**Product: pneumatic swivel/linear unit, size 40**

**Who needs it**
- Builders of assembly and handling machines, who lift, turn and set down parts with an arm on one output shaft.
- Today they stack two drives, with moving hoses and a lot of height.

**What it does**
- One shaft slides and swivels, separately or together, on compressed air.

**Ratings at 6 bar**
- Cylinder bore 40 mm, so that customers' sizing tables apply; stroke 125 mm
- 660 N out, 495 N back, 500 mm/s
- Swivel 270°, 20 N m theoretical, 1,080°/s
- Axial payload 14 kg; load inertia 0.0024 kg m² at full swivel speed

**Accuracy and setting**
- Backlash at the shaft 2° at most
- Both ends of the swing adjustable, each with at least 5° of fine setting

**Size and mass**
- 600 mm long at most with the shaft in
- Inside a 165 mm circle round the axis at any stop setting
- 8 kg at most

**Environment**
- Filtered, unoiled air, 2.5 to 8 bar; -10 to 60 °C
- Built into guarded machines

**Must fit**
- Arm hubs: 22 mm shaft, key DIN 6885 A 6 x 6 x 45, M8 centre thread
- G1/8 air ports to ISO 228
- Mounting by profile 8 slot nuts or an M45 x 1.5 nut
- Customers' type 8 proximity switches for the stroke

**Volume**
- 1,500 a year

**Our shop**
- CNC milling and turning, gear cutting, broaching, grinding, sheet work and plastics moulding, with suppliers for castings, forgings, sintered parts, extrusions, pressings, rubber, heat treatment and plating.

## Design

**What the ratings fix**

- Push: 660 N at 6 bar needs 1,100 mm² of a 40 bore's 1,257. A rod behind the piston may take 157 mm², a square of 12.5.
- Return: 495 N needs 825 mm², so the front rod should be 23.4 mm.
- Swivel blow: ½ x 0.0024 x 18.85² = 0.43 J. More inertia must be throttled to the same energy.
- Stroke blow: ½ x 14 x 0.5² = 1.75 J.
- At 8 bar the swivel torque is 26.7 N m.

**One shaft, two motions**

| Choice | Option | Sized at the brief's limits | Verdict |
|---|---|---|---|
| Layout | Swivel drive turns the whole cylinder | The barrel alone, 2 kg at about 37 mm, adds 0.0027 kg m², more than the rated load; hoses swing | Out |
| | One through rod, slid by a piston and turned by a hub | Cylinder and hoses stand still | Chosen |
| Swivel motor | Rack and pinion | On a 34 mm pinion, 270° is 80 mm of rack; rack and travel make 160 mm before pistons and covers | Breaks the 165 mm circle |
| | Two vanes | Each sweeps under 180° | Out |
| | One vane | 270° leaves room for a fixed barrier | Chosen |
| Torque to the sliding rod | Ball spline | Less play, but grooves to seal at 8 bar | Not needed for 2° |
| | Square rod in a plain liner | About 1.5° in all | Chosen |

A square bar fixed in the hub and reaching into a hollow rod would save the 129 mm that stands out behind the hub. It needs a square socket over 125 mm deep in a 24 mm rod, and the 600 mm limit doesn't ask for it.

**The vane chamber**

A chamber 96 across, round a 40 sleeve and 35 wide, gives 0.6 x 35 x (96² - 40²) / 8 = 20.0 N m. The rear housing is a pot with the whole bore in it, and the front housing its lid, so the vane's lips cross no joint.

The vane is moulded onto the steel hub, with five ribs on each side. At 6 bar the blade carries 588 N at 14 mm from the sleeve; the ribs see roughly 12 MPa before the effect of their blends, and 21 with it at 8 bar; their life at 60 °C is to be tested. Vane and barrier seals drag an estimated 1.7 N m; hub O-ring and rod seal add to it.

The hub runs in two 6906 bearings. Cylinder air pushes it rearward with up to 0.8 x (707 - 155) = 440 N, which the rear bearing passes to a circlip.

**Stopping the swing**

A lever on the hub's spline strikes a polyurethane pad in an M16 x 2 screw, 44.8 mm from the axis. Each screw sits in a holder that slides in a circular T-slot and is clamped by one M8 screw. At 25 N m this pulls about 15.6 kN; with friction of 0.15 on two faces at 35.5 mm it holds 166 N m. The blow is estimated at 72 N m, or 85 at 8 bar.

Screwing a stop in by 4.7 mm takes off 6°. A pin at the top limits the holders, which keeps the vane off the barrier as long as the screws aren't backed out past their outermost setting. Nothing stops them there yet: each needs a shoulder that meets its holder.

Taken whole, that blow also settles the square rod's steel: 85,000 / (0.208 x 12.5³) = 209 MPa in torsion in its plain section, and more at the cross pin's hole, hence tempered 42CrMo4. The fatigue of that hole, and of the socket's wall, 1.8 mm at the corners, must still be worked out.

**Piston, rod and guides**

Chromed bar comes in 24 mm, which gives 0.6 x (1,257 - 452) = 483 N back. A 22 mm bar would meet the 495 N but leave no shoulder for the arm on a 22 mm shaft; 25 would give 459 N.

The piston turns freely on a bronze collar screwed to the rod, so its lips slide but don't swivel. A wear ring and a 30 mm nose bush guide the rod. Elastic buffers at both ends stand 1.75 mm proud; the rated blow is estimated to take 1.5 mm and 4 kN.

A square lip seal behind the liner turns with the hub, so it too only slides. The liner lies on its clean, greased side.

**Pieces at 1,500 a year**

| Pieces | Material | Process | What it asks of the shape |
|---|---|---|---|
| Barrel, front cap, barrier | Aluminium 6063-T6 | Extruded, then machined | Slots and long grooves run the full length |
| Port flange, two housings, scale ring, piston halves | Aluminium 6061-T6 | Turned | Few chuckings for fits that share an axis |
| Stop lever | Aluminium 6061-T6 | Milled, broached | Through spline |
| Hub | 42CrMo4 | Turned, hobbed, broached, ground | Relief for hob and chips |
| Piston rod, square rod | 42CrMo4 | Chromed bar turned; drawn bar milled, ground and chromed | The round rod's skin stays whole |
| Vane | PA6-GF30 | Injection-moulded on the hub | Draft; keyways to grip |
| Vane, barrier and square seals, buffers, pads | TPU | Injection-moulded | Gates and seams off the sealing lands |
| Liner, collar, thrust washer | Phosphor bronze | Turned; liner broached | Grease pocket in the liner |
| Seal retainer | Brass | Turned | Plain ring |
| Stop holders | Cast steel | Investment-cast, milled | Blended recess |
| Clamp pieces | 42CrMo4 | Laser-cut, tapped | Flat outline |
| Stop screws; lock nuts | Stainless 303; 11SMnPb30 | Turned; hexagon bar | |

The mass limit settles aluminium: in steel the barrel alone would add nearly 4 kg. Bearings, O-rings, rod and piston seals, nose bush, wear ring, magnets, pins, key, clips, plug ball, the front ports' check valves and socket-head screws are bought.

**Air ways and switches**

There are four fixed G1/8 ports and no electrics. Two open on either side of the barrier. One feeds the room behind the piston, and one a channel along the barrel to the cap. At rated speed the air runs at about 50 m/s at most in the 3.5 and 4 mm ways, taken at the chamber's pressure. Magnets in piston and lever work the customer's switches. Seals, bores and liner are greased at assembly, since the air is unoiled.

**Building it, and opening it again**

1. Screw the port flange to the barrel from behind.
2. Push the rod with its piston in from the front, through the bore's lead-in; fit the cap over a thimble, then the key.
3. Put barrier and rotor into the open pot, and close the lid.
4. Add front bearing, liner, seal and retainer, then rear bearing, clamp pieces, scale ring, holders and lever.
5. Slide the drum onto the square rod, with the lever opposite the key, and fit six M5 screws from beside the barrel.

Those six screws release the drum for service, but only once the load is propped, the supply is shut off and dumped, and both front ports are vented by hand; they also hold its lid.

**Check against the brief**

The model below still lacks the check valves and the stop screws' shoulders named here, and can't be released without them; a thinner rod waits for the buyer's answer.

| Target | Verdict |
|---|---|
| 40 bore, 125 mm, 270° | Met; 270° only with both holders up at the pin |
| 660 N out | Met, theoretical: 0.6 x (1,257 - 155) = 661 N; seal friction, still to be measured, comes off |
| 495 N back | Missed: 483 N, the price of stock bar; will the buyer take 2.4% less? If not, the rod must be ground to 23.4 mm and chromed anew, for 0.6 x (1,257 - 430) = 496 N, with a special bush and seal, and its shoulders, then 0.7 mm high, checked against the 4 kN blow |
| 20 N m | Met, theoretical; about 18 after vane and barrier seals, less the unmeasured drag of hub O-ring and rod seal |
| 500 mm/s; 1,080°/s | To be tested |
| 14 kg | 137 N against 483 N; buffers to be tested |
| 0.0024 kg m² | Pads to be tested |
| Backlash 2° | 1.5° at nominal sizes: liner 0.9, socket 0.3, spline 0.3; tolerances must be summed against the 0.5 left, and wear tested |
| Fine setting 5° | Met, 6° |
| 600 mm long | Met, 529.5 |
| 165 mm circle | Met over the stop screws, 146; open over the check valves |
| 8 kg | Met, 7.1 without the check valves, which leaves them nearly 0.9 |
| 2.5 to 8 bar, -10 to 60 °C | To be tested; 8.3 N m at 2.5 bar, less about 1.3 for vane and barrier seals |
| Shaft, nuts, switches | Met in size: 22 mm shaft, 6 x 45 keyway, M8; 8.1 mm slots, M45 x 1.5 nose; 5.3 mm switch slots. Whether the piston's magnet works a switch about 8 mm off is to be tested |
| G1/8 ports | Met; all four have a flat spot face of 15 mm, 0.7 deep, for across that width the drum's bare curve would fall away by 0.4 mm under a fitting's sealing ring |

Weak spots, of which the first three stay open:
- A vertical load drops when the air is dumped; there is no brake. A pilot-operated check valve with a hand vent must go into each front port, to hold the load on trapped air; how far it then creeps has to be tested, and whether the valves fit into the 17.5 mm between drum and 165 mm circle worked out.
- From wear ring to bush the guide spans 185 mm with the rod in, but only 60 mm with it out, so long arms will tilt. The tilt must be worked out, and the arm's length agreed with the buyer.
- The holders hold by dry friction; grease on the track lowers it. Below a friction of 0.08 the 8 bar blow shifts them; if they slip when tried greased, they need teeth.
- 14 kg is no rating for swivelling at full speed.
- Lever, stops and rear rod move in the open and rely on the machine's guard.

design.py (build123d, millimetres) builds the pieces and their assembly, and ends with product, the parts list, where each made piece names the folder of its shop programs. Its other words: bodies: what moves as one, the first standing still; joins: how the copies of a body hold; joints: a tree, each at 0 in the pose drawn; after: joints that move first; flexible: thin and springy; stops: copies that meet at the end of a range; order: each copy with the way it comes from, and how far; show: about six seconds of the product at work; stands: false if it is held, hung or bolted down; mounted: what a wall, door or bench holds; yearly: how many are made in a year; spec: the ratings, loads, sizes and flows of such a product; drives: what moves each axis; tools: tool points with their payload. Part 1 of 2:

FILE: design.py
"""Pneumatic swivel/linear unit: 40 bore, 125 stroke, 270 degrees of swivel, plain-bearing guide.

X runs along the rod from the stops (rear) to the keyed shaft (front); x = 0 is the face of the scale ring.
Angles about X count from the top. Turned contours are lists of corners (x, diameter, chamfer), rear to front.
"""
import functools
import math

from build123d import *


# ---------------------------------------------------------------- ratings
bore = 40
stroke = 125
swivel = 270
bar, most_bar = 6, 8
payload = 14  # kg along the axis; an estimate, under a third of the backward force
load_inertia = 0.0024  # kg m2 at full swivel speed, an estimate; more is throttled to the same 0.43 J (0.03 kg m2: 300 degrees a second)

# ---------------------------------------------------------------- fits and shop sizes
edge = 0.5
lead = 0.3
pilot_play = 0.08
run_play = 0.06
pin_press, pin_play = 0.02, 0.03  # of reamed holes, for m6 pins
drill_angle = 140
pitches = {5: 0.8, 6: 1, 8: 1.25, 16: 2, 22: 1}
clearance_hole = {5: 5.5, 6: 6.6, 8: 8.5}
head_d = {5: 8.5, 6: 10, 8: 13}
counterbore = {5: 10.5, 6: 11, 8: 14.5}
key_af = {5: 4, 6: 5, 8: 6}
head_sink = 0.5
squeeze = 0.35  # of each lip of a lip seal
lead_angle = 20  # of a cone that a seal slides over
cord, cord_groove_w, cord_groove_depth = 1.5, 2.0, 1.15  # static O-rings

# ---------------------------------------------------------------- stations along the axis
ring_t = 19
seam_x = 46
flange_x = 70
barrel_x = 88
cap_x = 244
nose_x = 278
nose_end = 314
shaft_x = 325
shaft_end = 375
square_end = -154.5

# ---------------------------------------------------------------- drum
drum_d = 130
axis_height = drum_d / 2
ring_d = 127
bolt_r = 56
rim_screw, rim_screw_len, flange_screw_len = 5, 25, 30
rim_thread, flange_thread = 13.5, 11.5
rim_angles = range(30, 360, 60)
flange_angles = range(0, 360, 60)
track_r, track_w = 35.5, 8.5  # the circular T-slot in which the holders are clamped
boss_d, ring_bore = 2 * track_r - track_w, 2 * track_r + track_w
lip_t = 6.5
neck_d, undercut_d, track_floor = 54, 94, 17.5
limit_pin_d, limit_pin_len, limit_pin_wall, limit_pin_r, limit_pin_depth = 5, 8, 1, 46.5, 5.5  # ISO 8752
scale_span, tick_depth, tick_angle = 140, 0.3, 60
tick_short, tick_ten, tick_sixty = (54.5, 57), (53, 57), (53, 60)
tick_gap = 5  # degrees left free on each side of a rim screw

# Vane chamber: 35 x (48^2 - 20^2) / 2 = 33.3 cm3 a radian, 20 N m at 6 bar
chamber_d, sleeve_d, chamber_x, chamber_w = 96, 40, 25, 35
chamber_end = chamber_x + chamber_w
chamber_mid = chamber_x + chamber_w / 2
# The rear housing is a pot with the whole bore in it, and the front housing a lid that reaches over its wall
pot_lead, pot_lead_angle = 2, 30  # the lead-in lies beyond the seals' track
cone_play = 0.1  # a cone on the lid fills the lead-in, and flange sealant this play
split_x, register_d, seam_gap = chamber_end + pot_lead, 122.5, 0.1
chamber_ring_d = 100
wall_bore = 34.6
bearing_d, bearing_od, bearing_w = 30, 47, 9  # 6906
seat_d = bearing_d + 0.01  # k6
race_inner_d, race_outer_d = 36, 42
rear_bearing_x, front_bearing_x = 5, 62
bearing_relief_d, bearing_relief = 41.5, 0.5  # the rear shoulder touches the outer ring only; the front bearing floats
circlip_groove_d, circlip_groove_w, circlip_t, circlip_bore = 49.5, 1.85, 1.75, 41  # DIN 472 for a 47 bore
spigot_d, spigot_len = 58, 2

# Ports: G1/8 to ISO 228
port_d, port_pitch, port_core, port_thread, port_drilled, port_mouth = 9.73, 0.907, 8.8, 8.5, 10.2, 10.3
spot_d, spot_depth = 15, 0.7  # a flat seat for the fitting's sealing ring
vane_port_x, vane_port_angle = 33.5, 20
cylinder_port_x, cylinder_port_angle = 79.3, 25
air_d = 4
channel_y, channel_z = -25.8, 18.5  # air way to the front of the piston
channel_ring_d = 5

# ---------------------------------------------------------------- barrel and cap
barrel_w, barrel_bevel = 85, 12
top_slot_w, top_slot_floor = 29, 29
switch_y, switch_neck, switch_w, switch_lip, switch_depth = 8, 5.3, 6.6, 1.7, 5  # slots for type 8 proximity switches
t_neck, t_lip, t_w, t_wall, t_depth, t_floor_w = 8.1, 4.5, 20, 8, 12.25, 11.5  # profile 8 T-slots, for roll-in slot nuts
flat_depth = 1
tie_y, tie_z, tie_screw, tie_thread = 33, 27, 6, 16
rear_tie_len, front_tie_len = 25, 40
tie_spots = [(sy * tie_y, sz * tie_z) for sy, sz in ((1, 1), (-1, 1), (-1, -1), (1, -1))]
bore_lead = 2  # long, at the cap's end, where the piston goes in
flange_spigot, cap_spigot, end_ring_d, room_d = 2, 3.5, 41.5, 30.4
# 95 Shore A: the payload at full speed takes 1.5 of a buffer, and 4 kN
buffer_d, buffer_bore, buffer_t, buffer_proud, buffer_notch_w, buffer_notch = 37, 31, 7, 1.75, 3, 1.2
barb, barb_w, barb_play = 0.45, 1, 0.2  # buffers and pads snap into an undercut
rotary_cord, rotary_x, rotary_groove_w, rotary_groove_d = 2, 73.7, 2.7, 33.4
nose_d, nose_pitch, nose_relief_d, nose_relief_w = 45, 1.5, 42.6, 4  # M45 x 1.5 for a mounting nut
plug_x, plug_d, plug_hole, plug_depth = 262.5, 4, 3.95, 4
cross_d, cross_depth = 3.5, 37
gallery_d, gallery_w = 42, 5
bush_x, bush_len, bush_d, bush_play = 273, 30, 27, 0.07  # wrapped bush to ISO 3547
gland_x, gland_w, gland_d, gland_mouth, gland_bore = 305, 6.5, 32, 28.6, 25

# ---------------------------------------------------------------- rod and piston
square, square_corner = 12.5, 1  # leaves 660 N outward at 6 bar
square_tap, square_thread, square_edge = 6, 14, 0.4
square_lead, square_lead_len = 0.7, 2.4  # a taper in place of a chamfer, for the rear end goes through liner and seal
rod_d = 24  # chromed f7 bar: 483 N backward at 6 bar, within 3% of the rated 495
shaft_d, shaft_tap, shaft_thread = 22, 8, 19
shoulder_lead = 0.5  # long; the rest of the step is square, for the hub of an arm
key_w, key_len, key_depth, key_x = 6, 45, 3.5, 350.5  # DIN 6885 A
keyway_len, keyway_w = key_len + 0.2, key_w - 0.03  # P9
piston_len, piston_d, journal_d = 22, 39.4, 25
piston_x = barrel_x + flange_spigot + buffer_proud
piston_mid = piston_x + piston_len / 2
piston_land, cup_groove_w, cup_groove_d, cup_w = 3, 3.6, 32, 3.25
wear_bore, wear_w, side_play = 36, 6, 0.2  # the wear ring lies on a ledge of each half
magnet_bore, magnet_d, magnet_w = 30, 35, 3  # it lies free under the wear ring, and the halves bear on each other
journal_ring_x, journal_groove_d = 6, 27.4
# The collar is a long nut, M22 x 1: the piston turns on its sleeve, whose nose clamps the washer to the rod's shoulder
collar_d, collar_len, collar_af, collar_flats, collar_lead = 29, 10, 27, 6, 1.2
collar_thread, collar_thread_len, collar_play = 22, 16, 0.05
washer_t, end_play = 2.5, 0.2
journal_x = piston_x - collar_len
sleeve_len = collar_len + piston_len + end_play
shoulder_x = journal_x + sleeve_len + washer_t
tail_d, tail_len, rod_thread_len = 20.5, 7.5, 17.5  # the rod's end before its thread, and where the thread runs out
cross_pin_d, cross_pin_len, cross_pin_wall = 4, 20, 0.8  # ISO 8752; it holds only the square rod
cross_pin_x = journal_x + 4
socket_depth, socket_pilot, socket_drilled, socket_mouth = 18, 13, 30, 14.5
socket_relief_d, socket_relief_w = 17.2, 3  # the broach's chips break off here; the square rod butts on its far side

# ---------------------------------------------------------------- hub, vane, barrier
hub_x, hub_end, hub_tail_d, hub_bore, hub_d = -25.5, 77.5, 24, 17.5, 34
spline_module, spline_teeth, spline_play, spline_end = 1.25, 22, 0.03, -6.5
spline_d = bearing_d - 0.2  # the rear bearing slips over the teeth
master_angle, master_w, master_floor = 90, 4, 12.1  # one tooth is cut away: the gap clocks the hub in the vane's mould, and the lever on the hub
clip_groove_d, clip_groove_w, clip_d, clip_t, clip_throat = 19, 1.85, 37.6, 1.75, 15.92  # DIN 6799 size 19
clip_relief_d, clip_mouth, clip_play = 28.5, 26, 0.2
hub_key_w, hub_key_len, hub_key_depth, hub_key_angles = 6, 26, 1.4, (90, 150, 210, 270)  # the vane is moulded into these
# The liner lies on the clean, greased side of the square seal, and centres and clocks the rod before that meets the lip
liner_x, liner_len, liner_af, liner_d, liner_mouth, liner_play, liner_corner = 38, 34, 22, 25, 18, 0.08, 0.5
grease_d, grease_w = 18, 3  # a grease pocket in the liner's middle
chip_room_d, chip_room_w, pocket_x, pocket_d = 26, 7, 67, 25.6  # the hexagon is broached from the pocket into the chip room
square_seal_d, square_seal_w, square_squeeze, square_relief = 21.5, 5.5, 0.25, 0.1  # 90 Shore A
square_seal_x, square_lip_end = liner_x - square_seal_w, square_seal_w - 0.4
wiper_len, wiper_squeeze, wiper_room_d, wiper_room = 2, 0.15, 19.5, 3
peg_d, peg_len, peg_r, peg_hole, peg_depth = 2, 2, 9.4, 2.2, 3  # two pegs clock the seal to the liner
retainer_x, retainer_bore, retainer_press = liner_x + liner_len, 18.5, 0.05
web_t, tongue_t, sleeve_cone, sleeve_draft = 3.2, 1.6, 0.6, 0.5
vane_gate_w, vane_gate_h = 4, 2.2  # a pad on the sleeve's end opposite the blade, under the seal
# The ribs' blended roots carry 16 MPa at 6 bar and 21 at 8
rib_count, rib_t, rib_gap, rib_root, rib_tip, rib_draft, root_blend, rib_blend = 5, 3.2, 2.9, 9, 3, 1, 3, 0.6
# Vane and barrier seals are of 80 Shore A, and greased. Their sections are halves: (across, beyond the chamber's wall)
seal_w, seal_cover, vane_squeeze = 3.5, 1.8, 0.3
vane_lip = [(0.8, -0.5), (2.3, vane_squeeze), (2.6, vane_squeeze), (2.6, -0.2), (1.4, -1.1), (1.4, -1.3), (web_t / 2, -1.7), (web_t / 2, -seal_w)]
crest_edge, crest_w, crest_run, crest_h = 0.3, 0.3, 1.2, 1  # of the ring on each end of the sleeve
front_squeeze = 0.4  # the front ring stands taller, for the hub's end float draws it off its wall
barrier_angle, barrier_root_angle, barrier_gap = 14, 11, 0.2  # the ribs stay 4 degrees off when a stop pad is flat
barrier_groove_w, barrier_groove, barrier_seal_w, barrier_squeeze = 4.1, 2.9, 3.6, 0.4
barrier_lip = [(0.5, -0.1), (1.4, barrier_squeeze), (barrier_seal_w / 2, barrier_squeeze), (barrier_seal_w / 2, -0.2), (1.1, -0.9)]
gate_pad = 3  # long: the barrier seal is fed here, on the flank of a leg that stands still
dowel_d, dowel_len, dowel_y, dowel_z, dowel_depth = 5, 45, 6, 42, 5

# ---------------------------------------------------------------- lever and stops
lever_x, lever_t, lever_d = -21, 18.5, 45
lever_root, lever_waist_r, lever_r, lever_blend = 8.4, 37.5, 52.4, 3
flank_r, flank_at, flank_half = 30, 42.8, 5.9
pointer_w, pointer_r = 2.8, 54  # the cutter leaves a radius beside the pointer
lever_magnet_d, lever_magnet_t, lever_magnet_r = 4, 3, 48
lever_collar_d, lever_collar_end = 46.4, 2.5
lever_neck_d = 34  # it bears on the rear bearing's inner ring

# A holder is drawn with its stop upright: u runs outward, w up along the stop.
holder_tilt = 7.5
holder_t, holder_top, holder_bottom, holder_out, holder_crown, holder_blend = 24, 35.5, 16.3, 55.2, 1.9, 0.5
holder_inner_r, holder_side_angle, holder_heel, holder_heel_u = 24, 36, 13.7, (26, 34)
holder_screw, holder_screw_len, holder_screw_angle = 8, 30, 50.5  # tightened to 25 N m, its dry friction holds 166 N m
tongue_h, tongue_play, tongue_gap_d = 2.5, 0.1, 12
finger_h, finger_angle, finger_lead, fork_play = 13, 10, 1, 0.2  # the finger finds and keys the clamp piece before the screw does
recess_u, recess_w, recess_depth, recess_blend, recess_boss_r, stop_boss_r = (31, 50.3), (17.6, 33.5), 5.5, 0.5, 8.7, 9.8
bracket_pad_u, bracket_pad_top, bracket_hole, bracket_hole_d, bracket_hole_depth = 45, 23, (48, 19.5), 1.6, 2.5
bracket_slot_u, bracket_slot_w, bracket_slot_depth = 52.3, 2, 0.7
clamp_t, clamp_r, clamp_angle = 10, (27.4, 46.5), 14
stop_x, stop_u, stop_d, stop_len, stop_chamfer = -12.7, 44.8, 16, 35.5, 1
stop_af, stop_socket, stop_drilled = 5, 6, 7.5
stop_thread_depth, stop_thread_root = 1.2, 0.3  # M16 x 2 to ISO 261
# The pad is a tube of 98 Shore A with room to bulge: the rated blow takes 1.9 of it and gives the holder 72 N m
pad_d, pad_bore, pad_t, pad_proud, pad_foot, pad_room_d = 10.5, 4.5, 10, 2.5, 2, 11.5
pad_seat = pad_t - pad_proud
pad_undercut = (pad_seat - barb_w - barb_play, pad_seat, pad_d + 2 * barb + barb_play)
nut_af, nut_t = 19, 5
fine_setting = 6  # degrees of swing that screwing a stop in takes away


def sin(angle):
    return math.sin(math.radians(angle))


def cos(angle):
    return math.cos(math.radians(angle))


def tan(angle):
    return math.tan(math.radians(angle))


def polar(r, angle):
    """(y, z) at that radius and angle from the top."""
    return (r * sin(angle), r * cos(angle))


# The holders slide up until they meet the limit pin; there the lever has its full swing.
holder_rise = math.degrees(math.acos((holder_top + limit_pin_d / 2) / limit_pin_r)) - holder_tilt
lever_free = swivel / 2 - holder_rise
flank_lean = lever_free - 90 - holder_tilt
pad_w = flank_r + flank_at * sin(flank_lean) + (flank_half - flank_r) * cos(flank_lean)
fine_turn = round(360 * stop_u * tan(fine_setting) / pitches[stop_d])
nut_off = 360 * math.ceil((pad_w + pad_proud + stop_len - holder_top) / pitches[stop_d])
holder_screw_at = polar(track_r, holder_screw_angle)


# ---------------------------------------------------------------- contours of the turned pieces
def contour(corners, inside=False):
    """Points (x, diameter) of a turned contour, with its corners chamfered."""
    face = 100 if inside else -100
    row = [(corners[0][0], corners[0][1] + face), *corners, (corners[-1][0], corners[-1][1] + face)]
    points = []
    for before, (x, d, *size), after in zip(row, row[1:], row[2:]):
        for other in (before, after) if size else ():
            run = math.hypot(other[0] - x, (other[1] - d) / 2)
            points.append((x + (other[0] - x) * size[0] / run, d + (other[1] - d) * size[0] / run))
        if not size:
            points.append((x, d))
    return points


def sleeve(x0, x1, d, hole, outer_edge=lead, inner_edge=lead):
    return contour([(x0, d, outer_edge), (x1, d, outer_edge)]), contour([(x0, hole, inner_edge), (x1, hole, inner_edge)], True)


ring_outside = contour([(0, ring_d, edge), (ring_t, ring_d, edge)])
ring_inside = contour([(0, ring_bore, lead), (lip_t, ring_bore, lead), (lip_t, undercut_d), (ring_t, undercut_d, edge)], True)

rear_housing_outside = contour([
    (0, boss_d, lead), (track_floor, boss_d), (track_floor, undercut_d - pilot_play, lead), (ring_t, undercut_d - pilot_play),
    (ring_t, drum_d, edge), (seam_x - seam_gap, drum_d, lead), (seam_x - seam_gap, register_d - pilot_play), (split_x, register_d - pilot_play, edge)])
pot_mouth = chamber_d + 2 * pot_lead * tan(pot_lead_angle)
rear_seat_end = rear_bearing_x + bearing_w
# The cylinder's air pushes the hub to the rear, onto the circlip: the groove's rear flank places it, and the play lies in front
circlip_x = rear_bearing_x - circlip_t
circlip_groove = (circlip_x, circlip_x + circlip_groove_w, circlip_groove_d)
seat_floor = circlip_groove[1] + bearing_w
rear_housing_inside = contour([
    (0, bearing_od, edge), (seat_floor, bearing_od), (seat_floor, bearing_relief_d), (seat_floor + bearing_relief, bearing_relief_d),
    (seat_floor + bearing_relief, wall_bore), (chamber_x, wall_bore, lead), (chamber_x, chamber_d), (chamber_end, chamber_d), (split_x, pot_mouth)], True)
neck_groove = (lip_t, track_floor, neck_d)

front_housing_outside = contour([
    (seam_x, drum_d, lead), (flange_x, drum_d, edge), (flange_x, spigot_d - pilot_play), (flange_x + spigot_len, spigot_d - pilot_play, edge)])
front_housing_inside = contour([
    (seam_x, register_d, edge), (chamber_end, register_d), (chamber_end, wall_bore, lead), (front_bearing_x - bearing_relief, wall_bore),
    (front_bearing_x - bearing_relief, bearing_od), (flange_x + spigot_len, bearing_od, edge)], True)
lid_cone = [(chamber_end, chamber_d - cone_play), (split_x, pot_mouth - cone_play)]
bore_mouth = bore + 2 * bore_lead * tan(lead_angle)

buffer_seat = buffer_t - buffer_proud
flange_end = barrel_x + flange_spigot
flange_outside = contour([
    (flange_x, drum_d, lead), (barrel_x, drum_d, edge), (barrel_x, bore - pilot_play), (flange_end, bore - pilot_play, lead)])
flange_inside = contour([
    (flange_x, spigot_d, lead), (flange_x + spigot_len + seam_gap, spigot_d), (flange_x + spigot_len + seam_gap, room_d, lead),
    (flange_end - buffer_seat, room_d), (flange_end - buffer_seat, buffer_d), (flange_end, buffer_d, lead)], True)
flange_undercut = (flange_end - buffer_seat, flange_end - buffer_seat + barb_w + barb_play, buffer_d + 2 * barb + barb_play)
rotary_groove = (rotary_x, rotary_x + rotary_groove_w, rotary_groove_d)

cap_start = cap_x - cap_spigot
cap_swing_d = 2 * math.hypot(barrel_w / 2, barrel_w / 2 - barrel_bevel) + 1
cap_outside = contour([
    (cap_start, bore - pilot_play, lead), (cap_x, bore - pilot_play), (cap_x, cap_swing_d), (nose_x, cap_swing_d), (nose_x, nose_d),
    (nose_end, nose_d, 1)])
cap_inside = contour([
    (cap_start, buffer_d, lead), (cap_start + buffer_seat, buffer_d), (cap_start + buffer_seat, room_d), (bush_x, room_d),
    (bush_x, bush_d, edge), (bush_x + bush_len, bush_d), (bush_x + bush_len, gland_bore), (gland_x, gland_bore), (gland_x, gland_mouth),
    (nose_end, gland_mouth, edge)], True)
cap_undercut = (cap_start + buffer_seat - barb_w - barb_play, cap_start + buffer_seat, buffer_d + 2 * barb + barb_play)
nose_relief = (nose_x, nose_x + nose_relief_w, nose_relief_d)
gallery = (plug_x - gallery_w / 2, plug_x + gallery_w / 2, gallery_d)
gland = (gland_x, gland_x + gland_w, gland_d)

clip_x = lever_x - clip_play - clip_t
clip_groove = (clip_x, clip_x + clip_groove_w, clip_groove_d)
spline_x = clip_groove[1]
hob_relief = (spline_end, rear_bearing_x + lead, hub_tail_d)
hub_outside = contour([
    (hub_x, hub_tail_d, edge), (spline_x, hub_tail_d), (spline_x, spline_d, edge), (0, spline_d), (1, seat_d), (rear_seat_end, seat_d),
    (rear_seat_end, hub_d, lead), (front_bearing_x, hub_d, lead), (front_bearing_x, seat_d), (hub_end, seat_d, 0.8)])
hub_inside = contour([
    (hub_x, hub_bore, lead), (square_seal_x - wiper_room, hub_bore), (square_seal_x - wiper_room, wiper_room_d), (square_seal_x, wiper_room_d),
    (square_seal_x, square_seal_d), (liner_x - 1, square_seal_d), (liner_x, liner_af), (pocket_x, liner_af), (pocket_x, pocket_d),
    (hub_end, pocket_d, edge)], True)
chip_room = (liner_x, liner_x + chip_room_w, chip_room_d)

rod_end_d = collar_thread - collar_play
rod_outside = contour([
    (journal_x, tail_d, edge), (journal_x + tail_len, tail_d), (journal_x + tail_len + 1, rod_end_d), (shoulder_x, rod_end_d), (shoulder_x, rod_d),
    (shaft_x - shoulder_lead, rod_d), (shaft_x, rod_d - 2 * shoulder_lead * tan(lead_angle)), (shaft_x, shaft_d), (shaft_end, shaft_d, edge)])
socket_relief = (journal_x + socket_depth, journal_x + socket_depth + socket_relief_w, socket_relief_d)

half_len = piston_len / 2
wear_x, magnet_x = half_len - (wear_w + side_play) / 2, half_len - (magnet_w + side_play) / 2
magnet_seat_d = magnet_bore - side_play
piston_outside = contour([
    (0, piston_d, lead), (wear_x, piston_d), (wear_x, wear_bore), (magnet_x, wear_bore), (magnet_x, magnet_seat_d), (half_len, magnet_seat_d, lead)])
piston_inside = contour([(0, journal_d, lead), (half_len, journal_d, lead)], True)
cup_groove = (piston_land, piston_land + cup_groove_w, cup_groove_d)
journal_groove = (journal_ring_x, journal_ring_x + cord_groove_w, journal_groove_d)

liner_outside = contour([(0, liner_d, edge), (liner_len, liner_d, edge)])
grease_groove = ((liner_len - grease_w) / 2, (liner_len + grease_w) / 2, grease_d)
washer_contours = (contour([(0, collar_d), (washer_t, collar_d, 0.2)]), contour([(0, collar_thread), (washer_t, collar_thread, lead)], True))
collar_outside = contour([
    (0, collar_d, edge), (collar_len, collar_d), (collar_len, journal_d - run_play), (sleeve_len - collar_lead, journal_d - run_play),
    (sleeve_len, journal_d - run_play - 2 * collar_lead * tan(lead_angle))])
collar_inside = contour([(0, collar_thread, lead), (sleeve_len, collar_thread, lead)], True)
retainer_contours = sleeve(0, hub_end - retainer_x, pocket_d + retainer_press, retainer_bore, edge, 1.5)
stop_outside = contour([(0, stop_d, stop_chamfer), (stop_len, stop_d, stop_chamfer)])


# ---------------------------------------------------------------- features that several pieces share
def across(x, way=1):
    """The plane across the axis at x, with (y, z) as its coordinates; way -1 looks to the rear, with (y, -z)."""
    return Plane.YZ.offset(x) if way > 0 else Plane(origin=(x, 0, 0), x_dir=(0, 1, 0), z_dir=(-1, 0, 0))


def on_face(x, way, spots):
    """Places for holes at (y, z) in the face at x that looks that way."""
    return [across(x, way).location * Location((y, way * z)) for y, z in spots]


def on_drum(x, angle, r=drum_d / 2):
    return Plane(origin=(x, *polar(r, angle)), x_dir=(1, 0, 0), z_dir=(0, *polar(1, angle))).location


def half_section(outside, inside=None):
    """The sketch that is revolved about X."""
    inside = inside or [(outside[0][0], 0), (outside[-1][0], 0)]
    with BuildSketch() as sketch:
        Polygon(*[(x, d / 2) for x, d in [*inside, *outside[::-1]]], align=None)
    return sketch.sketch


def groove_section(groove, mouth_d):
    x0, x1, d = groove
    return half_section([(x0, max(d, mouth_d)), (x1, max(d, mouth_d))], [(x0, min(d, mouth_d)), (x1, min(d, mouth_d))])


def face_groove(x, way, ring_bore_d):
    """The seat of a static O-ring in the face at x that looks that way."""
    x0, x1 = sorted((x, x - way * cord_groove_depth))
    return groove_section((x0, x1, ring_bore_d), ring_bore_d + 2 * cord_groove_w)


def point_of(d):
    return d / 2 / tan(drill_angle / 2)


def bored(*steps, point=False, mouth=0, above=1):
    """The room of a hole below z = 0: steps of (diameter, depth), with a drill's point and a 90 degree mouth."""
    first = steps[0][0] / 2
    outline = [(0, above), (max(first, mouth / 2 + above if mouth else 0), above)]
    if mouth:
        outline.append((first, first - mouth / 2))
    for (d, depth), following in zip(steps, [*steps[1:], None]):
        outline.append((d / 2, -depth))
        if following:
            outline.append((following[0] / 2, -depth))
    outline.append((0, -steps[-1][1] - point * point_of(steps[-1][0])))
    with BuildPart() as room:
        with BuildSketch(Plane.XZ):
            Polygon(*outline, align=None)
        revolve(axis=Axis.Z)
    return room.part


def core_of(d):
    return round(d - pitches[d] + 0.01, 1)


def drilled_for(d, thread):
    return thread + 3 * pitches[d]


def mouth_of(d):
    return d + 2 * lead


def tapped(d, thread):
    return bored((d, thread), (core_of(d), drilled_for(d, thread)), point=True, mouth=mouth_of(d))


def counterbored(d, depth):
    return bored((counterbore[d], d + head_sink), (clearance_hole[d], depth))


def dowel_hole(depth):
    return bored((dowel_d + pin_play, depth), mouth=mouth_of(dowel_d))


def port(mouth):
    return bored((port_d, port_thread), (port_core, port_drilled), point=True, mouth=mouth, above=0.1)


rim_spots = [polar(bolt_r, angle) for angle in rim_angles]
flange_spots = [polar(bolt_r, angle) for angle in flange_angles]
dowel_spots = [(dowel_y, dowel_z), (-dowel_y, dowel_z)]
channel_spot = [(channel_y, channel_z)]
front_dowel_depth = dowel_len - dowel_depth - chamber_w + 1
channel_seat_d = channel_ring_d + 2 * cord


# ---------------------------------------------------------------- the drum
def ticks():
    """(angle from the top, inner radius, outer radius) of each tick: one a degree from the bottom, longer at 10 and 60."""
    marks = []
    for degree in range(-scale_span, scale_span + 1):
        if all(abs(180 + degree - angle) > tick_gap for angle in rim_angles):
            marks.append((180 + degree, *(tick_sixty if degree % 60 == 0 else tick_ten if degree % 10 == 0 else tick_short)))
    return marks


@functools.cache
def tick(inner, outer):
    """The vee that the engraving cutter leaves."""
    half = tick_depth * tan(tick_angle / 2)
    with BuildPart() as vee:
        with BuildSketch(Plane.XY.offset(inner - half / 2)):
            Polygon((tick_depth, 0), (-tick_depth, 2 * half), (-tick_depth, -2 * half), align=None)
        extrude(amount=outer - inner + half)
    return vee.part


def make_scale_ring():
    with BuildPart() as ring:
        revolve(half_section(ring_outside, ring_inside).faces(), Axis.X)
        with Locations(on_face(0, -1, rim_spots)):
            add(counterbored(rim_screw, ring_t), mode=Mode.SUBTRACT)
        with Locations(on_face(0, -1, [(0, limit_pin_r)])):
            add(bored((limit_pin_d, limit_pin_depth)), mode=Mode.SUBTRACT)
        add([tick(inner, outer).rotate(Axis.X, -angle) for angle, inner, outer in ticks()], mode=Mode.SUBTRACT)
    return ring.part


def make_rear_housing():
    with BuildPart() as housing:
        revolve(half_section(rear_housing_outside, rear_housing_inside).faces(), Axis.X)
        revolve(groove_section(neck_groove, boss_d + 1).faces(), Axis.X, mode=Mode.SUBTRACT)
        revolve(groove_section(circlip_groove, bearing_od - 1).faces(), Axis.X, mode=Mode.SUBTRACT)
        revolve(face_groove(split_x, 1, chamber_ring_d).faces(), Axis.X, mode=Mode.SUBTRACT)
        with Locations(on_face(ring_t, -1, rim_spots)):
            add(tapped(rim_screw, rim_thread), mode=Mode.SUBTRACT)
        with Locations(on_face(split_x, 1, flange_spots)):
            add(tapped(rim_screw, flange_thread), mode=Mode.SUBTRACT)
        with Locations(on_face(chamber_x, 1, dowel_spots)):
            add(dowel_hole(dowel_depth), mode=Mode.SUBTRACT)
        with Locations([on_drum(vane_port_x, side * vane_port_angle, drum_d / 2 - spot_depth) for side in (1, -1)]):
            add(bored((spot_d, 0)), mode=Mode.SUBTRACT)
            add(port(port_mouth), mode=Mode.SUBTRACT)
            add(bored((air_d, (drum_d - chamber_d) / 2 + 1)), mode=Mode.SUBTRACT)
    return housing.part


def make_front_housing():
    with BuildPart() as housing:
        revolve(half_section(front_housing_outside, front_housing_inside).faces(), Axis.X)
        revolve(half_section([(chamber_end, register_d), (split_x, register_d)], lid_cone).faces(), Axis.X, mode=Mode.SUBTRACT)
        with Locations(on_face(flange_x, 1, flange_spots)):
            add(bored((clearance_hole[rim_screw], flange_x - split_x)), mode=Mode.SUBTRACT)
        with Locations(on_face(chamber_end, -1, dowel_spots)):
            add(dowel_hole(front_dowel_depth), mode=Mode.SUBTRACT)
    return housing.part


drop_top = math.sqrt((drum_d / 2) ** 2 - channel_y ** 2)
drop_depth = drop_top - channel_z
feed_depth = barrel_x - cylinder_port_x


def make_port_flange():
    with BuildPart() as flange:
        revolve(half_section(flange_outside, flange_inside).faces(), Axis.X)
        revolve(groove_section(rotary_groove, room_d - 1).faces(), Axis.X, mode=Mode.SUBTRACT)
        revolve(groove_section(flange_undercut, buffer_d - 1).faces(), Axis.X, mode=Mode.SUBTRACT)
        revolve(face_groove(barrel_x, 1, end_ring_d).faces(), Axis.X, mode=Mode.SUBTRACT)
        with Locations(on_face(barrel_x, 1, flange_spots)):
            add(counterbored(rim_screw, barrel_x - flange_x), mode=Mode.SUBTRACT)
        with Locations(on_face(flange_x, -1, tie_spots)):
            add(counterbored(tie_screw, barrel_x - flange_x), mode=Mode.SUBTRACT)
        with Locations([on_drum(cylinder_port_x, side * cylinder_port_angle, drum_d / 2 - spot_depth) for side in (1, -1)]):
            add(bored((spot_d, 0)), mode=Mode.SUBTRACT)
            add(port(port_mouth), mode=Mode.SUBTRACT)
        # The far port feeds the room behind the piston, the near one the channel to the front cap
        with Locations(on_drum(cylinder_port_x, cylinder_port_angle)):
            add(bored((air_d, (drum_d - room_d) / 2 + 1)), mode=Mode.SUBTRACT)
        with Locations((cylinder_port_x, channel_y, drop_top)):
            add(bored((air_d, drop_depth + air_d), point=True), mode=Mode.SUBTRACT)
        with Locations(on_face(barrel_x, 1, channel_spot)):
            add(bored((channel_seat_d, cord_groove_depth), (cross_d, feed_depth), point=True), mode=Mode.SUBTRACT)
    return flange.part


# ---------------------------------------------------------------- the cylinder
def profile(top, side):
    """The bevelled square of barrel and cap, with the notch top in its upper face and side in the three others."""
    half, flat = barrel_w / 2, barrel_w / 2 - barrel_bevel
    outline = []
    for quarter, notch in enumerate((top, side, side, side)):
        face = [(flat, half), *notch, *[(-y, z) for y, z in notch[::-1]], (-flat, half)]
        turn = 90 * quarter
        outline += [(round(y * cos(turn) - z * sin(turn), 6), round(y * sin(turn) + z * cos(turn), 6)) for y, z in face]
    return outline


def barrel_outline():
    half = barrel_w / 2
    switch = [(switch_neck / 2, 0), (switch_neck / 2, switch_lip), (switch_w / 2, switch_lip), (switch_w / 2, switch_depth)]
    switch += [(-y, depth) for y, depth in switch[::-1]]
    top = [(top_slot_w / 2, half), (top_slot_w / 2, top_slot_floor), *[(switch_y + y, top_slot_floor - depth) for y, depth in switch]]
    t_slot = [(t_neck, 0), (t_neck, t_lip), (t_w, t_lip), (t_w, t_wall), (t_floor_w, t_depth)]
    return profile(top, [(width / 2, half - depth) for width, depth in t_slot])


def cap_outline():
    half = barrel_w / 2
    return profile(*[[(width / 2, half), (width / 2, half - flat_depth)] for width in (top_slot_w, t_neck)])


def make_barrel():
    with BuildPart() as barrel:
        with BuildSketch(across(barrel_x)):
            Polygon(*barrel_outline(), align=None)
            Circle(bore / 2, mode=Mode.SUBTRACT)
            with Locations(channel_spot):
                Circle(air_d / 2, mode=Mode.SUBTRACT)
        extrude(amount=cap_x - barrel_x)
        revolve(half_section([(barrel_x, bore + 2 * edge), (barrel_x + edge, bore)]).faces(), Axis.X, mode=Mode.SUBTRACT)
        revolve(half_section([(cap_x - bore_lead, bore), (cap_x, bore_mouth)]).faces(), Axis.X, mode=Mode.SUBTRACT)
        for x, way in ((barrel_x, -1), (cap_x, 1)):
            with Locations(on_face(x, way, tie_spots)):
                add(tapped(tie_screw, tie_thread), mode=Mode.SUBTRACT)
            add(seam_bevel(x, way), mode=Mode.SUBTRACT)
    return barrel.part


def seam_bevel(x, way):
    """What breaking the outer edge of the bevelled square at x takes away."""
    with BuildPart() as waste:
        with BuildSketch(across(x - way * edge)):
            Rectangle(barrel_w + 2, barrel_w + 2)
        extrude(amount=way * edge)
        with BuildSketch(across(x - way * edge, way)):
            Polygon(*profile([], []), align=None)
        extrude(amount=edge, taper=45, mode=Mode.SUBTRACT)
    return waste.part


def make_front_cap():
    with BuildPart() as cap:
        with BuildSketch(across(cap_start)):
            Polygon(*cap_outline(), align=None)
        extrude(amount=nose_end - cap_start)
        revolve(half_section(cap_outside, cap_inside).faces(), Axis.X, mode=Mode.INTERSECT)
        revolve(groove_section(nose_relief, nose_d + 1).faces(), Axis.X, mode=Mode.SUBTRACT)
        revolve(groove_section(gallery, room_d - 1).faces(), Axis.X, mode=Mode.SUBTRACT)
        revolve(groove_section(gland, gland_mouth - 1).faces(), Axis.X, mode=Mode.SUBTRACT)
        revolve(groove_section(cap_undercut, buffer_d - 1).faces(), Axis.X, mode=Mode.SUBTRACT)
        revolve(face_groove(cap_x, -1, end_ring_d).faces(), Axis.X, mode=Mode.SUBTRACT)
        add(seam_bevel(nose_x, 1), mode=Mode.SUBTRACT)
        with Locations(on_face(nose_x, 1, tie_spots)):
            add(counterbored(tie_screw, nose_x - cap_x), mode=Mode.SUBTRACT)
        with Locations(on_face(cap_x, -1, channel_spot)):
            add(bored((channel_seat_d, cord_groove_depth), (air_d, plug_x - cap_x + air_d / 2), point=True), mode=Mode.SUBTRACT)
        with Locations(Plane(origin=(plug_x, -barrel_w / 2, channel_z), z_dir=(0, -1, 0))):
            add(bored((plug_hole, plug_depth), point=True), mode=Mode.SUBTRACT)
            add(bored((cross_d, cross_depth), point=True), mode=Mode.SUBTRACT)
    return cap.part


def turned_ring(contours):
    with BuildPart() as ring:
        revolve(half_section(*contours).faces(), Axis.X)
    return ring.part


def make_buffer():
    """The notches let the air reach the whole piston while it rests here."""
    with BuildPart() as buffer:
        revolve(half_section([(0, buffer_d + 2 * barb), (barb_w, buffer_d + 2 * barb), (barb_w, buffer_d), (buffer_t, buffer_d)],
                             [(0, buffer_bore), (buffer_t, buffer_bore)]).faces(), Axis.X)
        with BuildSketch(across(buffer_t)):
            Rectangle(buffer_d + 2, buffer_notch_w)
            Rectangle(buffer_notch_w, buffer_d + 2)
        extrude(amount=-buffer_notch, mode=Mode.SUBTRACT)
    return buffer.part


# ---------------------------------------------------------------- rod and piston
socket_af = square + 0.03


def make_piston_rod():
    with BuildPart() as rod:
        revolve(half_section(rod_outside).faces(), Axis.X)
        with BuildSketch(Plane.XY.offset(shaft_d / 2 - key_depth)):
            with Locations((key_x, 0)):
                SlotOverall(keyway_len, keyway_w)
        extrude(amount=key_w, mode=Mode.SUBTRACT)
        with Locations(on_face(shaft_end, 1, [(0, 0)])):
            add(tapped(shaft_tap, shaft_thread), mode=Mode.SUBTRACT)
        with Locations(on_face(journal_x, -1, [(0, 0)])):
            add(bored((socket_pilot, socket_drilled), point=True, mouth=socket_mouth), mode=Mode.SUBTRACT)
        revolve(groove_section(socket_relief, socket_pilot - 1).faces(), Axis.X, mode=Mode.SUBTRACT)
        with BuildSketch(across(journal_x)):
            RectangleRounded(socket_af, socket_af, square_corner)
        extrude(amount=socket_depth, mode=Mode.SUBTRACT)
        with Locations((cross_pin_x, 0, 0)):
            Hole(cross_pin_d / 2, tail_d)
    return rod.part


square_front = socket_relief[1]


def make_square_rod():
    with BuildPart() as rod:
        with BuildSketch(across(square_end)):
            RectangleRounded(square, square, square_corner)
        extrude(amount=square_front - square_end)
        for x, inset in ((square_end, square_lead), (square_end + square_lead_len, 0), (square_front - square_edge, 0), (square_front, square_edge)):
            with BuildSketch(across(x)):
                Rectangle(square - 2 * inset, square - 2 * inset)
        loft(ruled=True, mode=Mode.INTERSECT)
        with Locations(on_face(square_end, -1, [(0, 0)])):
            add(tapped(square_tap, square_thread), mode=Mode.SUBTRACT)
        with Locations((cross_pin_x, 0, 0)):
            Hole(cross_pin_d / 2, square)
    return rod.part


def make_rod_collar():
    with BuildPart() as collar:
        revolve(half_section(collar_outside, collar_inside).faces(), Axis.X)
        with BuildSketch(across(0)):
            Rectangle(collar_d, collar_d + 2)
            Rectangle(collar_d, collar_af, mode=Mode.SUBTRACT)
        extrude(amount=collar_flats, mode=Mode.SUBTRACT)
    return collar.part


def make_thrust_washer():
    return turned_ring(washer_contours)


def make_piston_half():
    with BuildPart() as half:
        revolve(half_section(piston_outside, piston_inside).faces(), Axis.X)
        revolve(groove_section(cup_groove, bore).faces(), Axis.X, mode=Mode.SUBTRACT)
        revolve(groove_section(journal_groove, journal_d - 1).faces(), Axis.X, mode=Mode.SUBTRACT)
    return half.part


# ---------------------------------------------------------------- hub, vane and barrier
def spline_outline(play=0):
    """Involute teeth, the first of them at the master gap; play widens them for the lever's bore, which has no room for the first."""
    pitch_r = spline_module * spline_teeth / 2
    base_r = pitch_r * cos(20)

    def involute(r):
        pressure = math.acos(min(base_r / r, 1))
        return math.degrees(math.tan(pressure) - pressure)

    root_r = pitch_r - spline_module * (1 if play else 1.25)
    radii = [root_r, base_r, *[pitch_r + k * spline_module for k in (-0.35, 0, 0.5, 1)]]
    flank = [(r + play, 90 / spline_teeth + involute(pitch_r) - involute(r) + math.degrees(play / r)) for r in radii]
    tooth = [(r, -half) for r, half in flank] + [(radii[-1] + play + 0.02, 0)] + flank[::-1]
    return [polar(r, master_angle - 360 * k / spline_teeth - angle) for k in range(1 if play else 0, spline_teeth) for r, angle in tooth]


def make_hub():
    with BuildPart() as hub:
        revolve(half_section(hub_outside, hub_inside).faces(), Axis.X)
        revolve(groove_section(clip_groove, hub_tail_d + 1).faces(), Axis.X, mode=Mode.SUBTRACT)
        revolve(half_section([(spline_end, hub_d), (hob_relief[1] + edge, hub_d)],
                             [(spline_end, hub_tail_d), (hob_relief[1], hub_tail_d), (hob_relief[1], seat_d - 2 * edge),
                              (hob_relief[1] + edge, seat_d)]).faces(), Axis.X, mode=Mode.SUBTRACT)
        with BuildSketch(across(spline_x)):
            Circle(bearing_d)
            Polygon(*spline_outline(), align=None, mode=Mode.SUBTRACT)
        extrude(amount=spline_end - spline_x, mode=Mode.SUBTRACT)
        add(master_gap(), mode=Mode.SUBTRACT)
        revolve(groove_section(chip_room, liner_af - 1).faces(), Axis.X, mode=Mode.SUBTRACT)
        with BuildSketch(across(chip_room[1])):
            RegularPolygon((liner_af + pilot_play) / 2, 6, major_radius=False)
        extrude(amount=pocket_x - chip_room[1], mode=Mode.SUBTRACT)
        add(hub_keys(), mode=Mode.SUBTRACT)
    return hub.part


def master_gap():
    with BuildPart() as gap:
        with Locations(on_drum(spline_x, master_angle, master_floor)):
            Box(spline_end - spline_x, master_w, hub_d / 2 - master_floor, align=(Align.MIN, Align.CENTER, Align.MIN))
    return gap.part


def hub_keys():
    with BuildPart() as keys:
        with BuildSketch(*[Plane(on_drum(chamber_mid, angle, hub_d / 2 - hub_key_depth)) for angle in hub_key_angles]):
            SlotOverall(hub_key_len, hub_key_w)
        extrude(amount=hub_key_depth + 1)
    return keys.part


peg_spots = [(peg_r, 0), (-peg_r, 0)]


def make_square_liner():
    with BuildPart() as liner:
        with BuildSketch(across(0)):
            RegularPolygon(liner_af / 2, 6, major_radius=False)
            RectangleRounded(square + liner_play, square + liner_play, liner_corner, mode=Mode.SUBTRACT)
        extrude(amount=liner_len)
        revolve(half_section(liner_outside).faces(), Axis.X, mode=Mode.INTERSECT)
        revolve(groove_section(grease_groove, square - 1).faces(), Axis.X, mode=Mode.SUBTRACT)
        with Locations(on_face(liner_len, 1, [(0, 0)])):
            add(bored((square, 3), mouth=liner_mouth), mode=Mode.SUBTRACT)
        with Locations(on_face(0, -1, peg_spots)):
            add(bored((peg_hole, peg_depth), point=True), mode=Mode.SUBTRACT)
    return liner.part


def round_square(*rows):
    """A body through sections that follow the square rod's flats and corners: rows of (x, how far outside the rod)."""
    with BuildPart() as body:
        for x, out in rows:
            with BuildSketch(across(x)):
                RectangleRounded(square + 2 * out, square + 2 * out, square_corner + out)
        loft(ruled=True)
    return body.part


def make_square_seal():
    """Round outside, square inside: two lips toward the piston, the inner one with a lead-in, and a wiper toward the open end."""
    middle, tip = square_seal_w / 2, square_lip_end
    with BuildPart() as seal:
        revolve(half_section([(0, square_seal_d - 2 * square_relief), (square_seal_w, square_seal_d + 2 * square_squeeze)]).faces(), Axis.X)
        add(round_square((-wiper_len, 0.4), (0, 1)))
        add(round_square((-wiper_len, -wiper_squeeze), (0, square_relief), (middle, square_relief), (tip - 0.8, -square_squeeze), (tip, 0)), mode=Mode.SUBTRACT)
        add(round_square((tip, 1), (square_seal_w, 1)), mode=Mode.SUBTRACT)
        add(round_square((middle, 1.5), (square_seal_w, 1.7)) - round_square((middle, 0.9), (square_seal_w, 0.5)), mode=Mode.SUBTRACT)
        with BuildSketch(across(square_seal_w)):
            with Locations(peg_spots):
                Circle(peg_d / 2)
        extrude(amount=peg_len)
    return seal.part


def make_seal_retainer():
    return turned_ring(retainer_contours)


def blade_section(inset):
    """The blade's outline, that far inside the chamber's walls."""
    with BuildSketch() as sketch:
        with Locations((chamber_mid, 0)):
            Rectangle(chamber_w - 2 * inset, chamber_d / 2 - inset, align=(Align.CENTER, Align.MAX))
    return sketch.sketch


def plate(inset, thickness):
    with BuildPart() as blade:
        with BuildSketch(Plane.XZ):
            add(blade_section(inset))
        extrude(amount=thickness / 2, both=True)
    return blade.part


sleeve_x, sleeve_end = chamber_x + seal_cover + sleeve_cone, chamber_end - seal_cover - sleeve_cone


def sleeve_at(x):
    """The sleeve's diameter: its running face is drawn from one side core, so that no mould seam crosses it."""
    return sleeve_d + 2 * (x - chamber_mid) * tan(sleeve_draft)


def drafted(x, width, y, angle):
    """What lies about x, that wide at y, with flanks that lean in toward +Y by that angle."""
    with BuildPart() as slab:
        with BuildSketch(Plane.XY):
            with Locations((x, y)):
                Trapezoid(width, 2 * rib_root, 90 - angle, align=(Align.CENTER, Align.MIN))
        extrude(amount=-chamber_d / 2)
    return slab.part


def rib_pocket():
    """The room between two ribs, with its corners blended."""
    with BuildPart() as pocket:
        add(drafted(0, rib_gap, web_t / 2, -rib_draft))
        Cylinder(sleeve_at(sleeve_end) / 2 + 0.1, 2 * rib_gap, rotation=(0, 90, 0), mode=Mode.SUBTRACT)
        Box(2 * rib_gap, chamber_d, sleeve_d - rib_root, mode=Mode.SUBTRACT)
        open_faces = [pocket.faces().sort_by(Axis.Y)[-1], pocket.faces().sort_by(Axis.Z)[0], pocket.faces().sort_by(Axis.Z)[-1]]
        fillet(pocket.edges() - [line for face in open_faces for line in face.edges()], rib_blend)
    return pocket.part


def vane_wedge():
    """The ribs, before the pockets part them."""
    top, tip = -hub_d / 2, -chamber_d / 2 + seal_w + 1
    with BuildPart() as wedge:
        with BuildSketch(Plane.YZ):
            Polygon((0, top), (0, tip), (rib_tip, tip + 0.3), (rib_root, top), align=None)
        extrude(amount=chamber_end, dir=(1, 0, 0))
        add(drafted(chamber_mid, rib_count * (rib_t + rib_gap) - rib_gap, 0, rib_draft), mode=Mode.INTERSECT)
        mirror(about=Plane.XZ)
    return wedge.part


@functools.cache
def vane_body():
    """The vane before the hub's room is taken out of it."""
    pocket = rib_pocket()
    with BuildPart() as vane:
        revolve(half_section([(sleeve_x - sleeve_cone, hub_d), (sleeve_x, sleeve_at(sleeve_x)), (sleeve_end, sleeve_at(sleeve_end)),
                              (sleeve_end + sleeve_cone, hub_d)]).faces(), Axis.X)
        add(vane_wedge())
        roots = [line for line in vane.edges() if -sleeve_d / 2 < line.center().Z < -hub_d / 2 and line.bounding_box().size.X > chamber_w / 2]
        fillet([line for line in roots if abs(line.center().Y) > rib_tip], root_blend)
        with Locations([(chamber_mid + (k - rib_count / 2) * (rib_t + rib_gap), 0, 0) for k in range(1, rib_count)]):
            add([pocket, pocket.mirror(Plane.XZ)], mode=Mode.SUBTRACT)
        add(plate(seal_w, web_t))
        add(plate(seal_cover, tongue_t))
        with Locations((sleeve_end, 0, hub_d / 2 - 1)):
            Box(sleeve_cone, vane_gate_w, vane_gate_h + 1, align=(Align.MIN, Align.CENTER, Align.MIN))
    return vane.part


def hub_core():
    with BuildPart() as core:
        revolve(half_section([(chamber_x - 1, hub_d), (chamber_end + 1, hub_d)]).faces(), Axis.X)
        add(hub_keys(), mode=Mode.SUBTRACT)
    return core.part


def make_vane():
    with BuildPart() as vane:
        add(vane_body())
        add(hub_core(), mode=Mode.SUBTRACT)
    return vane.part


def seal_frame(half, inner, outer):
    """A seal of that half section round the chamber's section between two heights, with mitred corners."""
    section = [*half, *[(-y, out) for y, out in half[::-1]]]
    middle = (inner + outer) / 2
    with BuildPart() as frame:
        with BuildLine(Plane.XZ) as path:
            Polyline((chamber_mid, outer), (chamber_end, outer), (chamber_end, inner), (chamber_x, inner), (chamber_x, outer), (chamber_mid, outer))
        with BuildSketch(across(chamber_mid)):
            Polygon(*[(y, outer + math.copysign(1, outer - middle) * out) for y, out in section], align=None)
        sweep(path=path.line, transition=Transition.RIGHT)
    return frame.part


def crest_d(x):
    """Where the ring at that end of the sleeve meets the side wall."""
    return sleeve_at(x) - 2 * crest_edge - crest_w


def end_ring(wall, way, back, proud):
    """It seals the hub against the wall that lies that way, with a narrow crest that spreads to the sleeve's diameter."""
    d, top = sleeve_at(back), wall + way * proud
    hollow = top - way * crest_h
    with BuildPart() as ring:
        with BuildSketch():
            Polygon((back, d / 2), (top - way * crest_h, d / 2), (top, (crest_d(back) + crest_w) / 2), (top, (crest_d(back) - crest_w) / 2),
                    (hollow, (crest_d(back) - crest_w) / 2 - crest_run), (hollow, hub_d / 2), (back, hub_d / 2), align=None)
        revolve(axis=Axis.X)
    return ring.part


def make_vane_seal():
    """One moulding: two opposed lips round the blade, which the air presses on, and a ring on each end of the sleeve.

    Gate and mould seams lie off the lands that slide. With the barrier seal it drags 1.7 N m at 6 bar and 1.3 at 2.5.
    """
    with BuildPart() as seal:
        add(seal_frame(vane_lip, 0, -chamber_d / 2))
        revolve(half_section([(chamber_x - 1, crest_d(sleeve_x)), (chamber_end + 1, crest_d(sleeve_end))]).faces(), Axis.X, mode=Mode.SUBTRACT)
        add([end_ring(chamber_x, -1, sleeve_x, vane_squeeze), end_ring(chamber_end, 1, sleeve_end, front_squeeze)])
        add(vane_body(), mode=Mode.SUBTRACT)
    return seal.part


barrier_r = (round(sleeve_at(chamber_end) / 2 + barrier_gap, 2), chamber_d / 2 - barrier_gap)
barrier_x, barrier_end = chamber_x + barrier_gap, chamber_end - barrier_gap
barrier_seal_r = (round(sleeve_at(chamber_x) / 2, 2), chamber_d / 2)  # the inner leg and its groove are set to the sleeve's small end


def sector(inner, outer, start, end):
    """A piece of a ring between two angles from the top."""
    middle = (start + end) / 2
    with BuildSketch() as sketch:
        with BuildLine():
            ThreePointArc(polar(inner, start), polar(inner, middle), polar(inner, end))
            Line(polar(inner, end), polar(outer, end))
            ThreePointArc(polar(outer, end), polar(outer, middle), polar(outer, start))
            Line(polar(outer, start), polar(inner, start))
        make_face()
    return sketch.sketch


def barrier_section():
    inner, outer = barrier_r
    with BuildSketch() as sketch:
        with BuildLine():
            root = ThreePointArc(*[polar(inner, k * barrier_root_angle) for k in (-1, 0, 1)])
            rim = ThreePointArc(*[polar(outer, k * barrier_angle) for k in (-1, 0, 1)])
            Line(root @ 0, rim @ 0)
            Line(root @ 1, rim @ 1)
        make_face()
    return sketch.sketch

def make_barrier():
    with BuildPart() as barrier:
        with BuildSketch(across(barrier_x)):
            add(barrier_section())
            with Locations(dowel_spots):
                Circle((dowel_d - pin_press) / 2, mode=Mode.SUBTRACT)
        extrude(amount=barrier_end - barrier_x, dir=(1, 0, 0))
        add(seal_frame([(barrier_groove_w / 2, 0), (barrier_groove_w / 2, -barrier_groove)], *barrier_seal_r), mode=Mode.SUBTRACT)
    return barrier.part


barrier_seal_mid = (barrier_squeeze - barrier_groove) / 2


def make_barrier_seal():
    """An X section: two lips on the wall and two on the groove's floor, with the mould seam in the valleys between them."""
    with BuildPart() as seal:
        add(seal_frame([*barrier_lip, *[(y, 2 * barrier_seal_mid - out) for y, out in barrier_lip[::-1]]], *barrier_seal_r))
        with Locations((chamber_mid, 0, chamber_d / 2 + barrier_seal_mid)):
            Box(gate_pad, barrier_seal_w / 2, 2 * (barrier_lip[3][1] - barrier_seal_mid), align=(Align.CENTER, Align.MIN, Align.CENTER))
    return seal.part


# ---------------------------------------------------------------- lever and stops
def flank(r):
    """Half the lever's width at that radius, where it meets the stops."""
    return flank_half - flank_r + math.sqrt(flank_r ** 2 - (r - flank_at) ** 2)


def lever_section():
    root = (lever_root, -math.sqrt((lever_d / 2) ** 2 - lever_root ** 2))
    waist, crown, tip = [(flank(r), -r) for r in (lever_waist_r, flank_at, lever_r)]
    with BuildSketch() as sketch:
        with BuildLine():
            ThreePointArc((0, lever_d / 2), (lever_d / 2, 0), root)
            Line(root, waist)
            ThreePointArc(waist, crown, tip)
            Polyline(tip, (pointer_w / 2, -lever_r), (0, -pointer_r))
            mirror(about=Plane.YZ)
        make_face()
        fillet([v for v in sketch.vertices() if abs(v.Y - root[1]) < 0.01], lever_blend)
    return sketch.sketch


lever_magnet_hole = lever_magnet_d + 0.05
lever_mouth = hub_tail_d + 3


def make_stop_lever():
    with BuildPart() as lever:
        with BuildSketch(across(lever_x)):
            add(lever_section())
        extrude(amount=lever_t, dir=(1, 0, 0))
        revolve(half_section([(lever_x + lever_t, lever_collar_d), (lever_collar_end, lever_collar_d), (lever_collar_end, lever_neck_d),
                              (rear_bearing_x, lever_neck_d)]).faces(), Axis.X)
        with BuildSketch(across(lever_x)):
            Polygon(*spline_outline(spline_play), align=None)
        extrude(amount=rear_bearing_x - lever_x, dir=(1, 0, 0), mode=Mode.SUBTRACT)
        with Locations(on_face(rear_bearing_x, 1, [(0, 0)])):
            add(bored((hub_tail_d, 3), mouth=lever_mouth), mode=Mode.SUBTRACT)
        with Locations(on_face(lever_x, -1, [(0, -lever_magnet_r)])):
            add(bored((lever_magnet_hole, lever_magnet_t)), mode=Mode.SUBTRACT)
    return lever.part


def holder_section():
    heel = (math.sqrt(holder_inner_r ** 2 - holder_heel ** 2), holder_heel)
    toe = polar(holder_inner_r, holder_side_angle)
    far = holder_out + holder_crown + 1
    with BuildSketch() as sketch:
        with BuildLine():
            Polyline(heel, (holder_heel_u[0], holder_heel), (holder_heel_u[1], holder_bottom), (far, holder_bottom), (far, holder_top),
                     (holder_top * tan(holder_side_angle), holder_top), toe)
            RadiusArc(toe, heel, holder_inner_r)
        make_face()
    return sketch.sketch


def holder_recess():
    """The seat for a sensor bracket: its floor is the boss round the stop."""
    with BuildPart() as recess:
        with BuildSketch(across(-holder_t)):
            with Locations((recess_u[0], recess_w[0])):
                Rectangle(recess_u[1] - recess_u[0], recess_w[1] - recess_w[0], align=Align.MIN)
            with Locations(holder_screw_at):
                Circle(recess_boss_r, mode=Mode.SUBTRACT)
            with Locations((bracket_pad_u, bracket_pad_top)):
                Rectangle(holder_t, holder_t, align=(Align.MIN, Align.MAX), mode=Mode.SUBTRACT)
        extrude(amount=recess_depth)
        with Locations((stop_x, stop_u, 0)):
            Cylinder(stop_boss_r, 2 * holder_top, mode=Mode.SUBTRACT)
        fillet(recess.edges() - recess.faces().sort_by(Axis.X)[0].edges(), recess_blend)
    return recess.part


def holder_blank(stock=0):
    """The left holder without its holes, with that stock on its base."""
    with BuildPart() as blank:
        with BuildSketch(across(-holder_t)):
            add(holder_section())
        extrude(amount=holder_t + stock, dir=(1, 0, 0))
        with BuildSketch():
            with BuildLine():
                ThreePointArc((-holder_t, holder_out), (-holder_t / 2, holder_out + holder_crown), (0, holder_out))
                Polyline((0, holder_out), (holder_t, holder_out), (holder_t, 0), (-holder_t, 0), (-holder_t, holder_out))
            make_face()
        extrude(amount=holder_top, dir=(0, 0, 1), mode=Mode.INTERSECT)
        base, top = blank.faces().sort_by(Axis.X)[-1], blank.faces().sort_by(Axis.Z)[-1]
        fillet([line for line in blank.edges() if line not in base.edges() and line not in top.edges() and line.center().X < -holder_t + 0.1], holder_blend)
        add(holder_recess(), mode=Mode.SUBTRACT)
        with Locations((-holder_t, bracket_slot_u, 0)):
            Box(2 * bracket_slot_depth, bracket_slot_w, 4 * holder_top, mode=Mode.SUBTRACT)
    return blank.part


def holder_tongue(stock=0):
    """It runs in the track between ring and boss; its lower end is a finger that reaches the clamp piece."""
    half = track_w / 2 - tongue_play + stock
    with BuildPart() as tongue:
        for start, height in ((0, tongue_h), (holder_screw_angle + finger_angle, finger_h)):
            with BuildSketch(across(0)):
                add(holder_section())
                add(sector(track_r - half, track_r + half, start, 90), mode=Mode.INTERSECT)
            extrude(amount=height, dir=(1, 0, 0))
        if not stock:
            revolve(half_section(*[contour([(-holder_t, 2 * (track_r + side * half)), (finger_h, 2 * (track_r + side * half), finger_lead)], side < 0)
                                   for side in (1, -1)]).faces(), Axis.X, mode=Mode.INTERSECT)
    return tongue.part


def make_left_holder():
    with BuildPart() as holder:
        add(holder_blank())
        add(holder_tongue())
        with Locations(on_face(tongue_h, 1, [holder_screw_at])):
            add(bored((tongue_gap_d, tongue_h)), mode=Mode.SUBTRACT)
        with Locations(on_face(-holder_t, -1, [holder_screw_at])):
            add(counterbored(holder_screw, holder_t), mode=Mode.SUBTRACT)
        with Locations(on_face(-holder_t, -1, [bracket_hole])):
            add(bored((bracket_hole_d, bracket_hole_depth), point=True), mode=Mode.SUBTRACT)
        with Locations((stop_x, stop_u, holder_top)):
            add(bored((stop_d, holder_top), mouth=mouth_of(stop_d)), mode=Mode.SUBTRACT)
    return holder.part


def make_right_holder():
    with BuildPart() as holder:
        add(mirror(make_left_holder(), Plane.XZ, mode=Mode.PRIVATE))
    return holder.part


fork_r = (track_r - track_w / 2 - fork_play, track_r + track_w / 2 + fork_play)
fork_start, fork_end = finger_angle - 0.5, clamp_angle + 4


def make_clamp_piece():
    """It bridges the track behind the lips of ring and boss, and its fork takes the holder's finger."""
    with BuildPart() as clamp:
        with BuildSketch(across(0)):
            add(sector(*clamp_r, -clamp_angle, fork_end))
            add(sector(*fork_r, fork_start, 90), mode=Mode.SUBTRACT)
        extrude(amount=clamp_t / 2, both=True)
        for way in (1, -1):
            with Locations(on_face(way * clamp_t / 2, way, [(0, track_r)])):
                add(bored((holder_screw, clamp_t), mouth=holder_screw + 2 * edge), mode=Mode.SUBTRACT)
    return clamp.part


def thread_turn():
    """One turn of the stop's thread groove, along Z."""
    pitch, root_r = pitches[stop_d], stop_d / 2 - stop_thread_depth
    rise = stop_thread_depth + 0.1
    wide = stop_thread_root / 2 + rise * tan(30)
    with BuildPart() as turn:
        with BuildLine() as path:
            Helix(pitch, pitch, stop_d / 2)
        with BuildSketch(Plane.XZ):
            Polygon((root_r, -stop_thread_root / 2), (root_r + rise, -wide), (root_r + rise, wide), (root_r, stop_thread_root / 2), align=None)
        sweep(path=path.line, is_frenet=True)
    return turn.part


def make_stop_screw():
    """M16, along Z, with the pad's seat at z = 0."""
    groove = thread_turn()
    with BuildPart() as stop:
        with BuildSketch(Plane.XZ):
            Polygon((0, 0), *[(d / 2, z) for z, d in stop_outside], (0, stop_len), align=None)
        revolve(axis=Axis.Z)
        for k in range(-1, math.ceil(stop_len / pitches[stop_d]) + 1):
            with Locations((0, 0, k * pitches[stop_d])):
                add(groove, mode=Mode.SUBTRACT)
        with Locations(Plane(origin=(0, 0, 0), z_dir=(0, 0, -1))):
            add(bored((pad_room_d, pad_seat - pad_foot), (pad_d, pad_undercut[0]), (pad_undercut[2], pad_seat)), mode=Mode.SUBTRACT)
        with Locations((0, 0, stop_len)):
            add(bored((stop_af, stop_drilled), point=True), mode=Mode.SUBTRACT)
        with BuildSketch(Plane.XY.offset(stop_len)):
            RegularPolygon(stop_af / 2 + 0.03, 6, major_radius=False)
        extrude(amount=-stop_socket, mode=Mode.SUBTRACT)
    return stop.part


def make_stop_pad():
    with BuildPart() as pad:
        with BuildSketch():
            Circle(pad_d / 2)
        extrude(amount=pad_t - barb_w)
        with BuildSketch(Plane.XY.offset(pad_t - barb_w)):
            Circle(pad_d / 2 + barb)
        extrude(amount=barb_w)
        chamfer(pad.edges().filter_by(GeomType.CIRCLE).sort_by(Axis.Z)[-1], edge)
        Hole(pad_bore / 2)
    return pad.part


nut_corner_d = nut_af / cos(30)
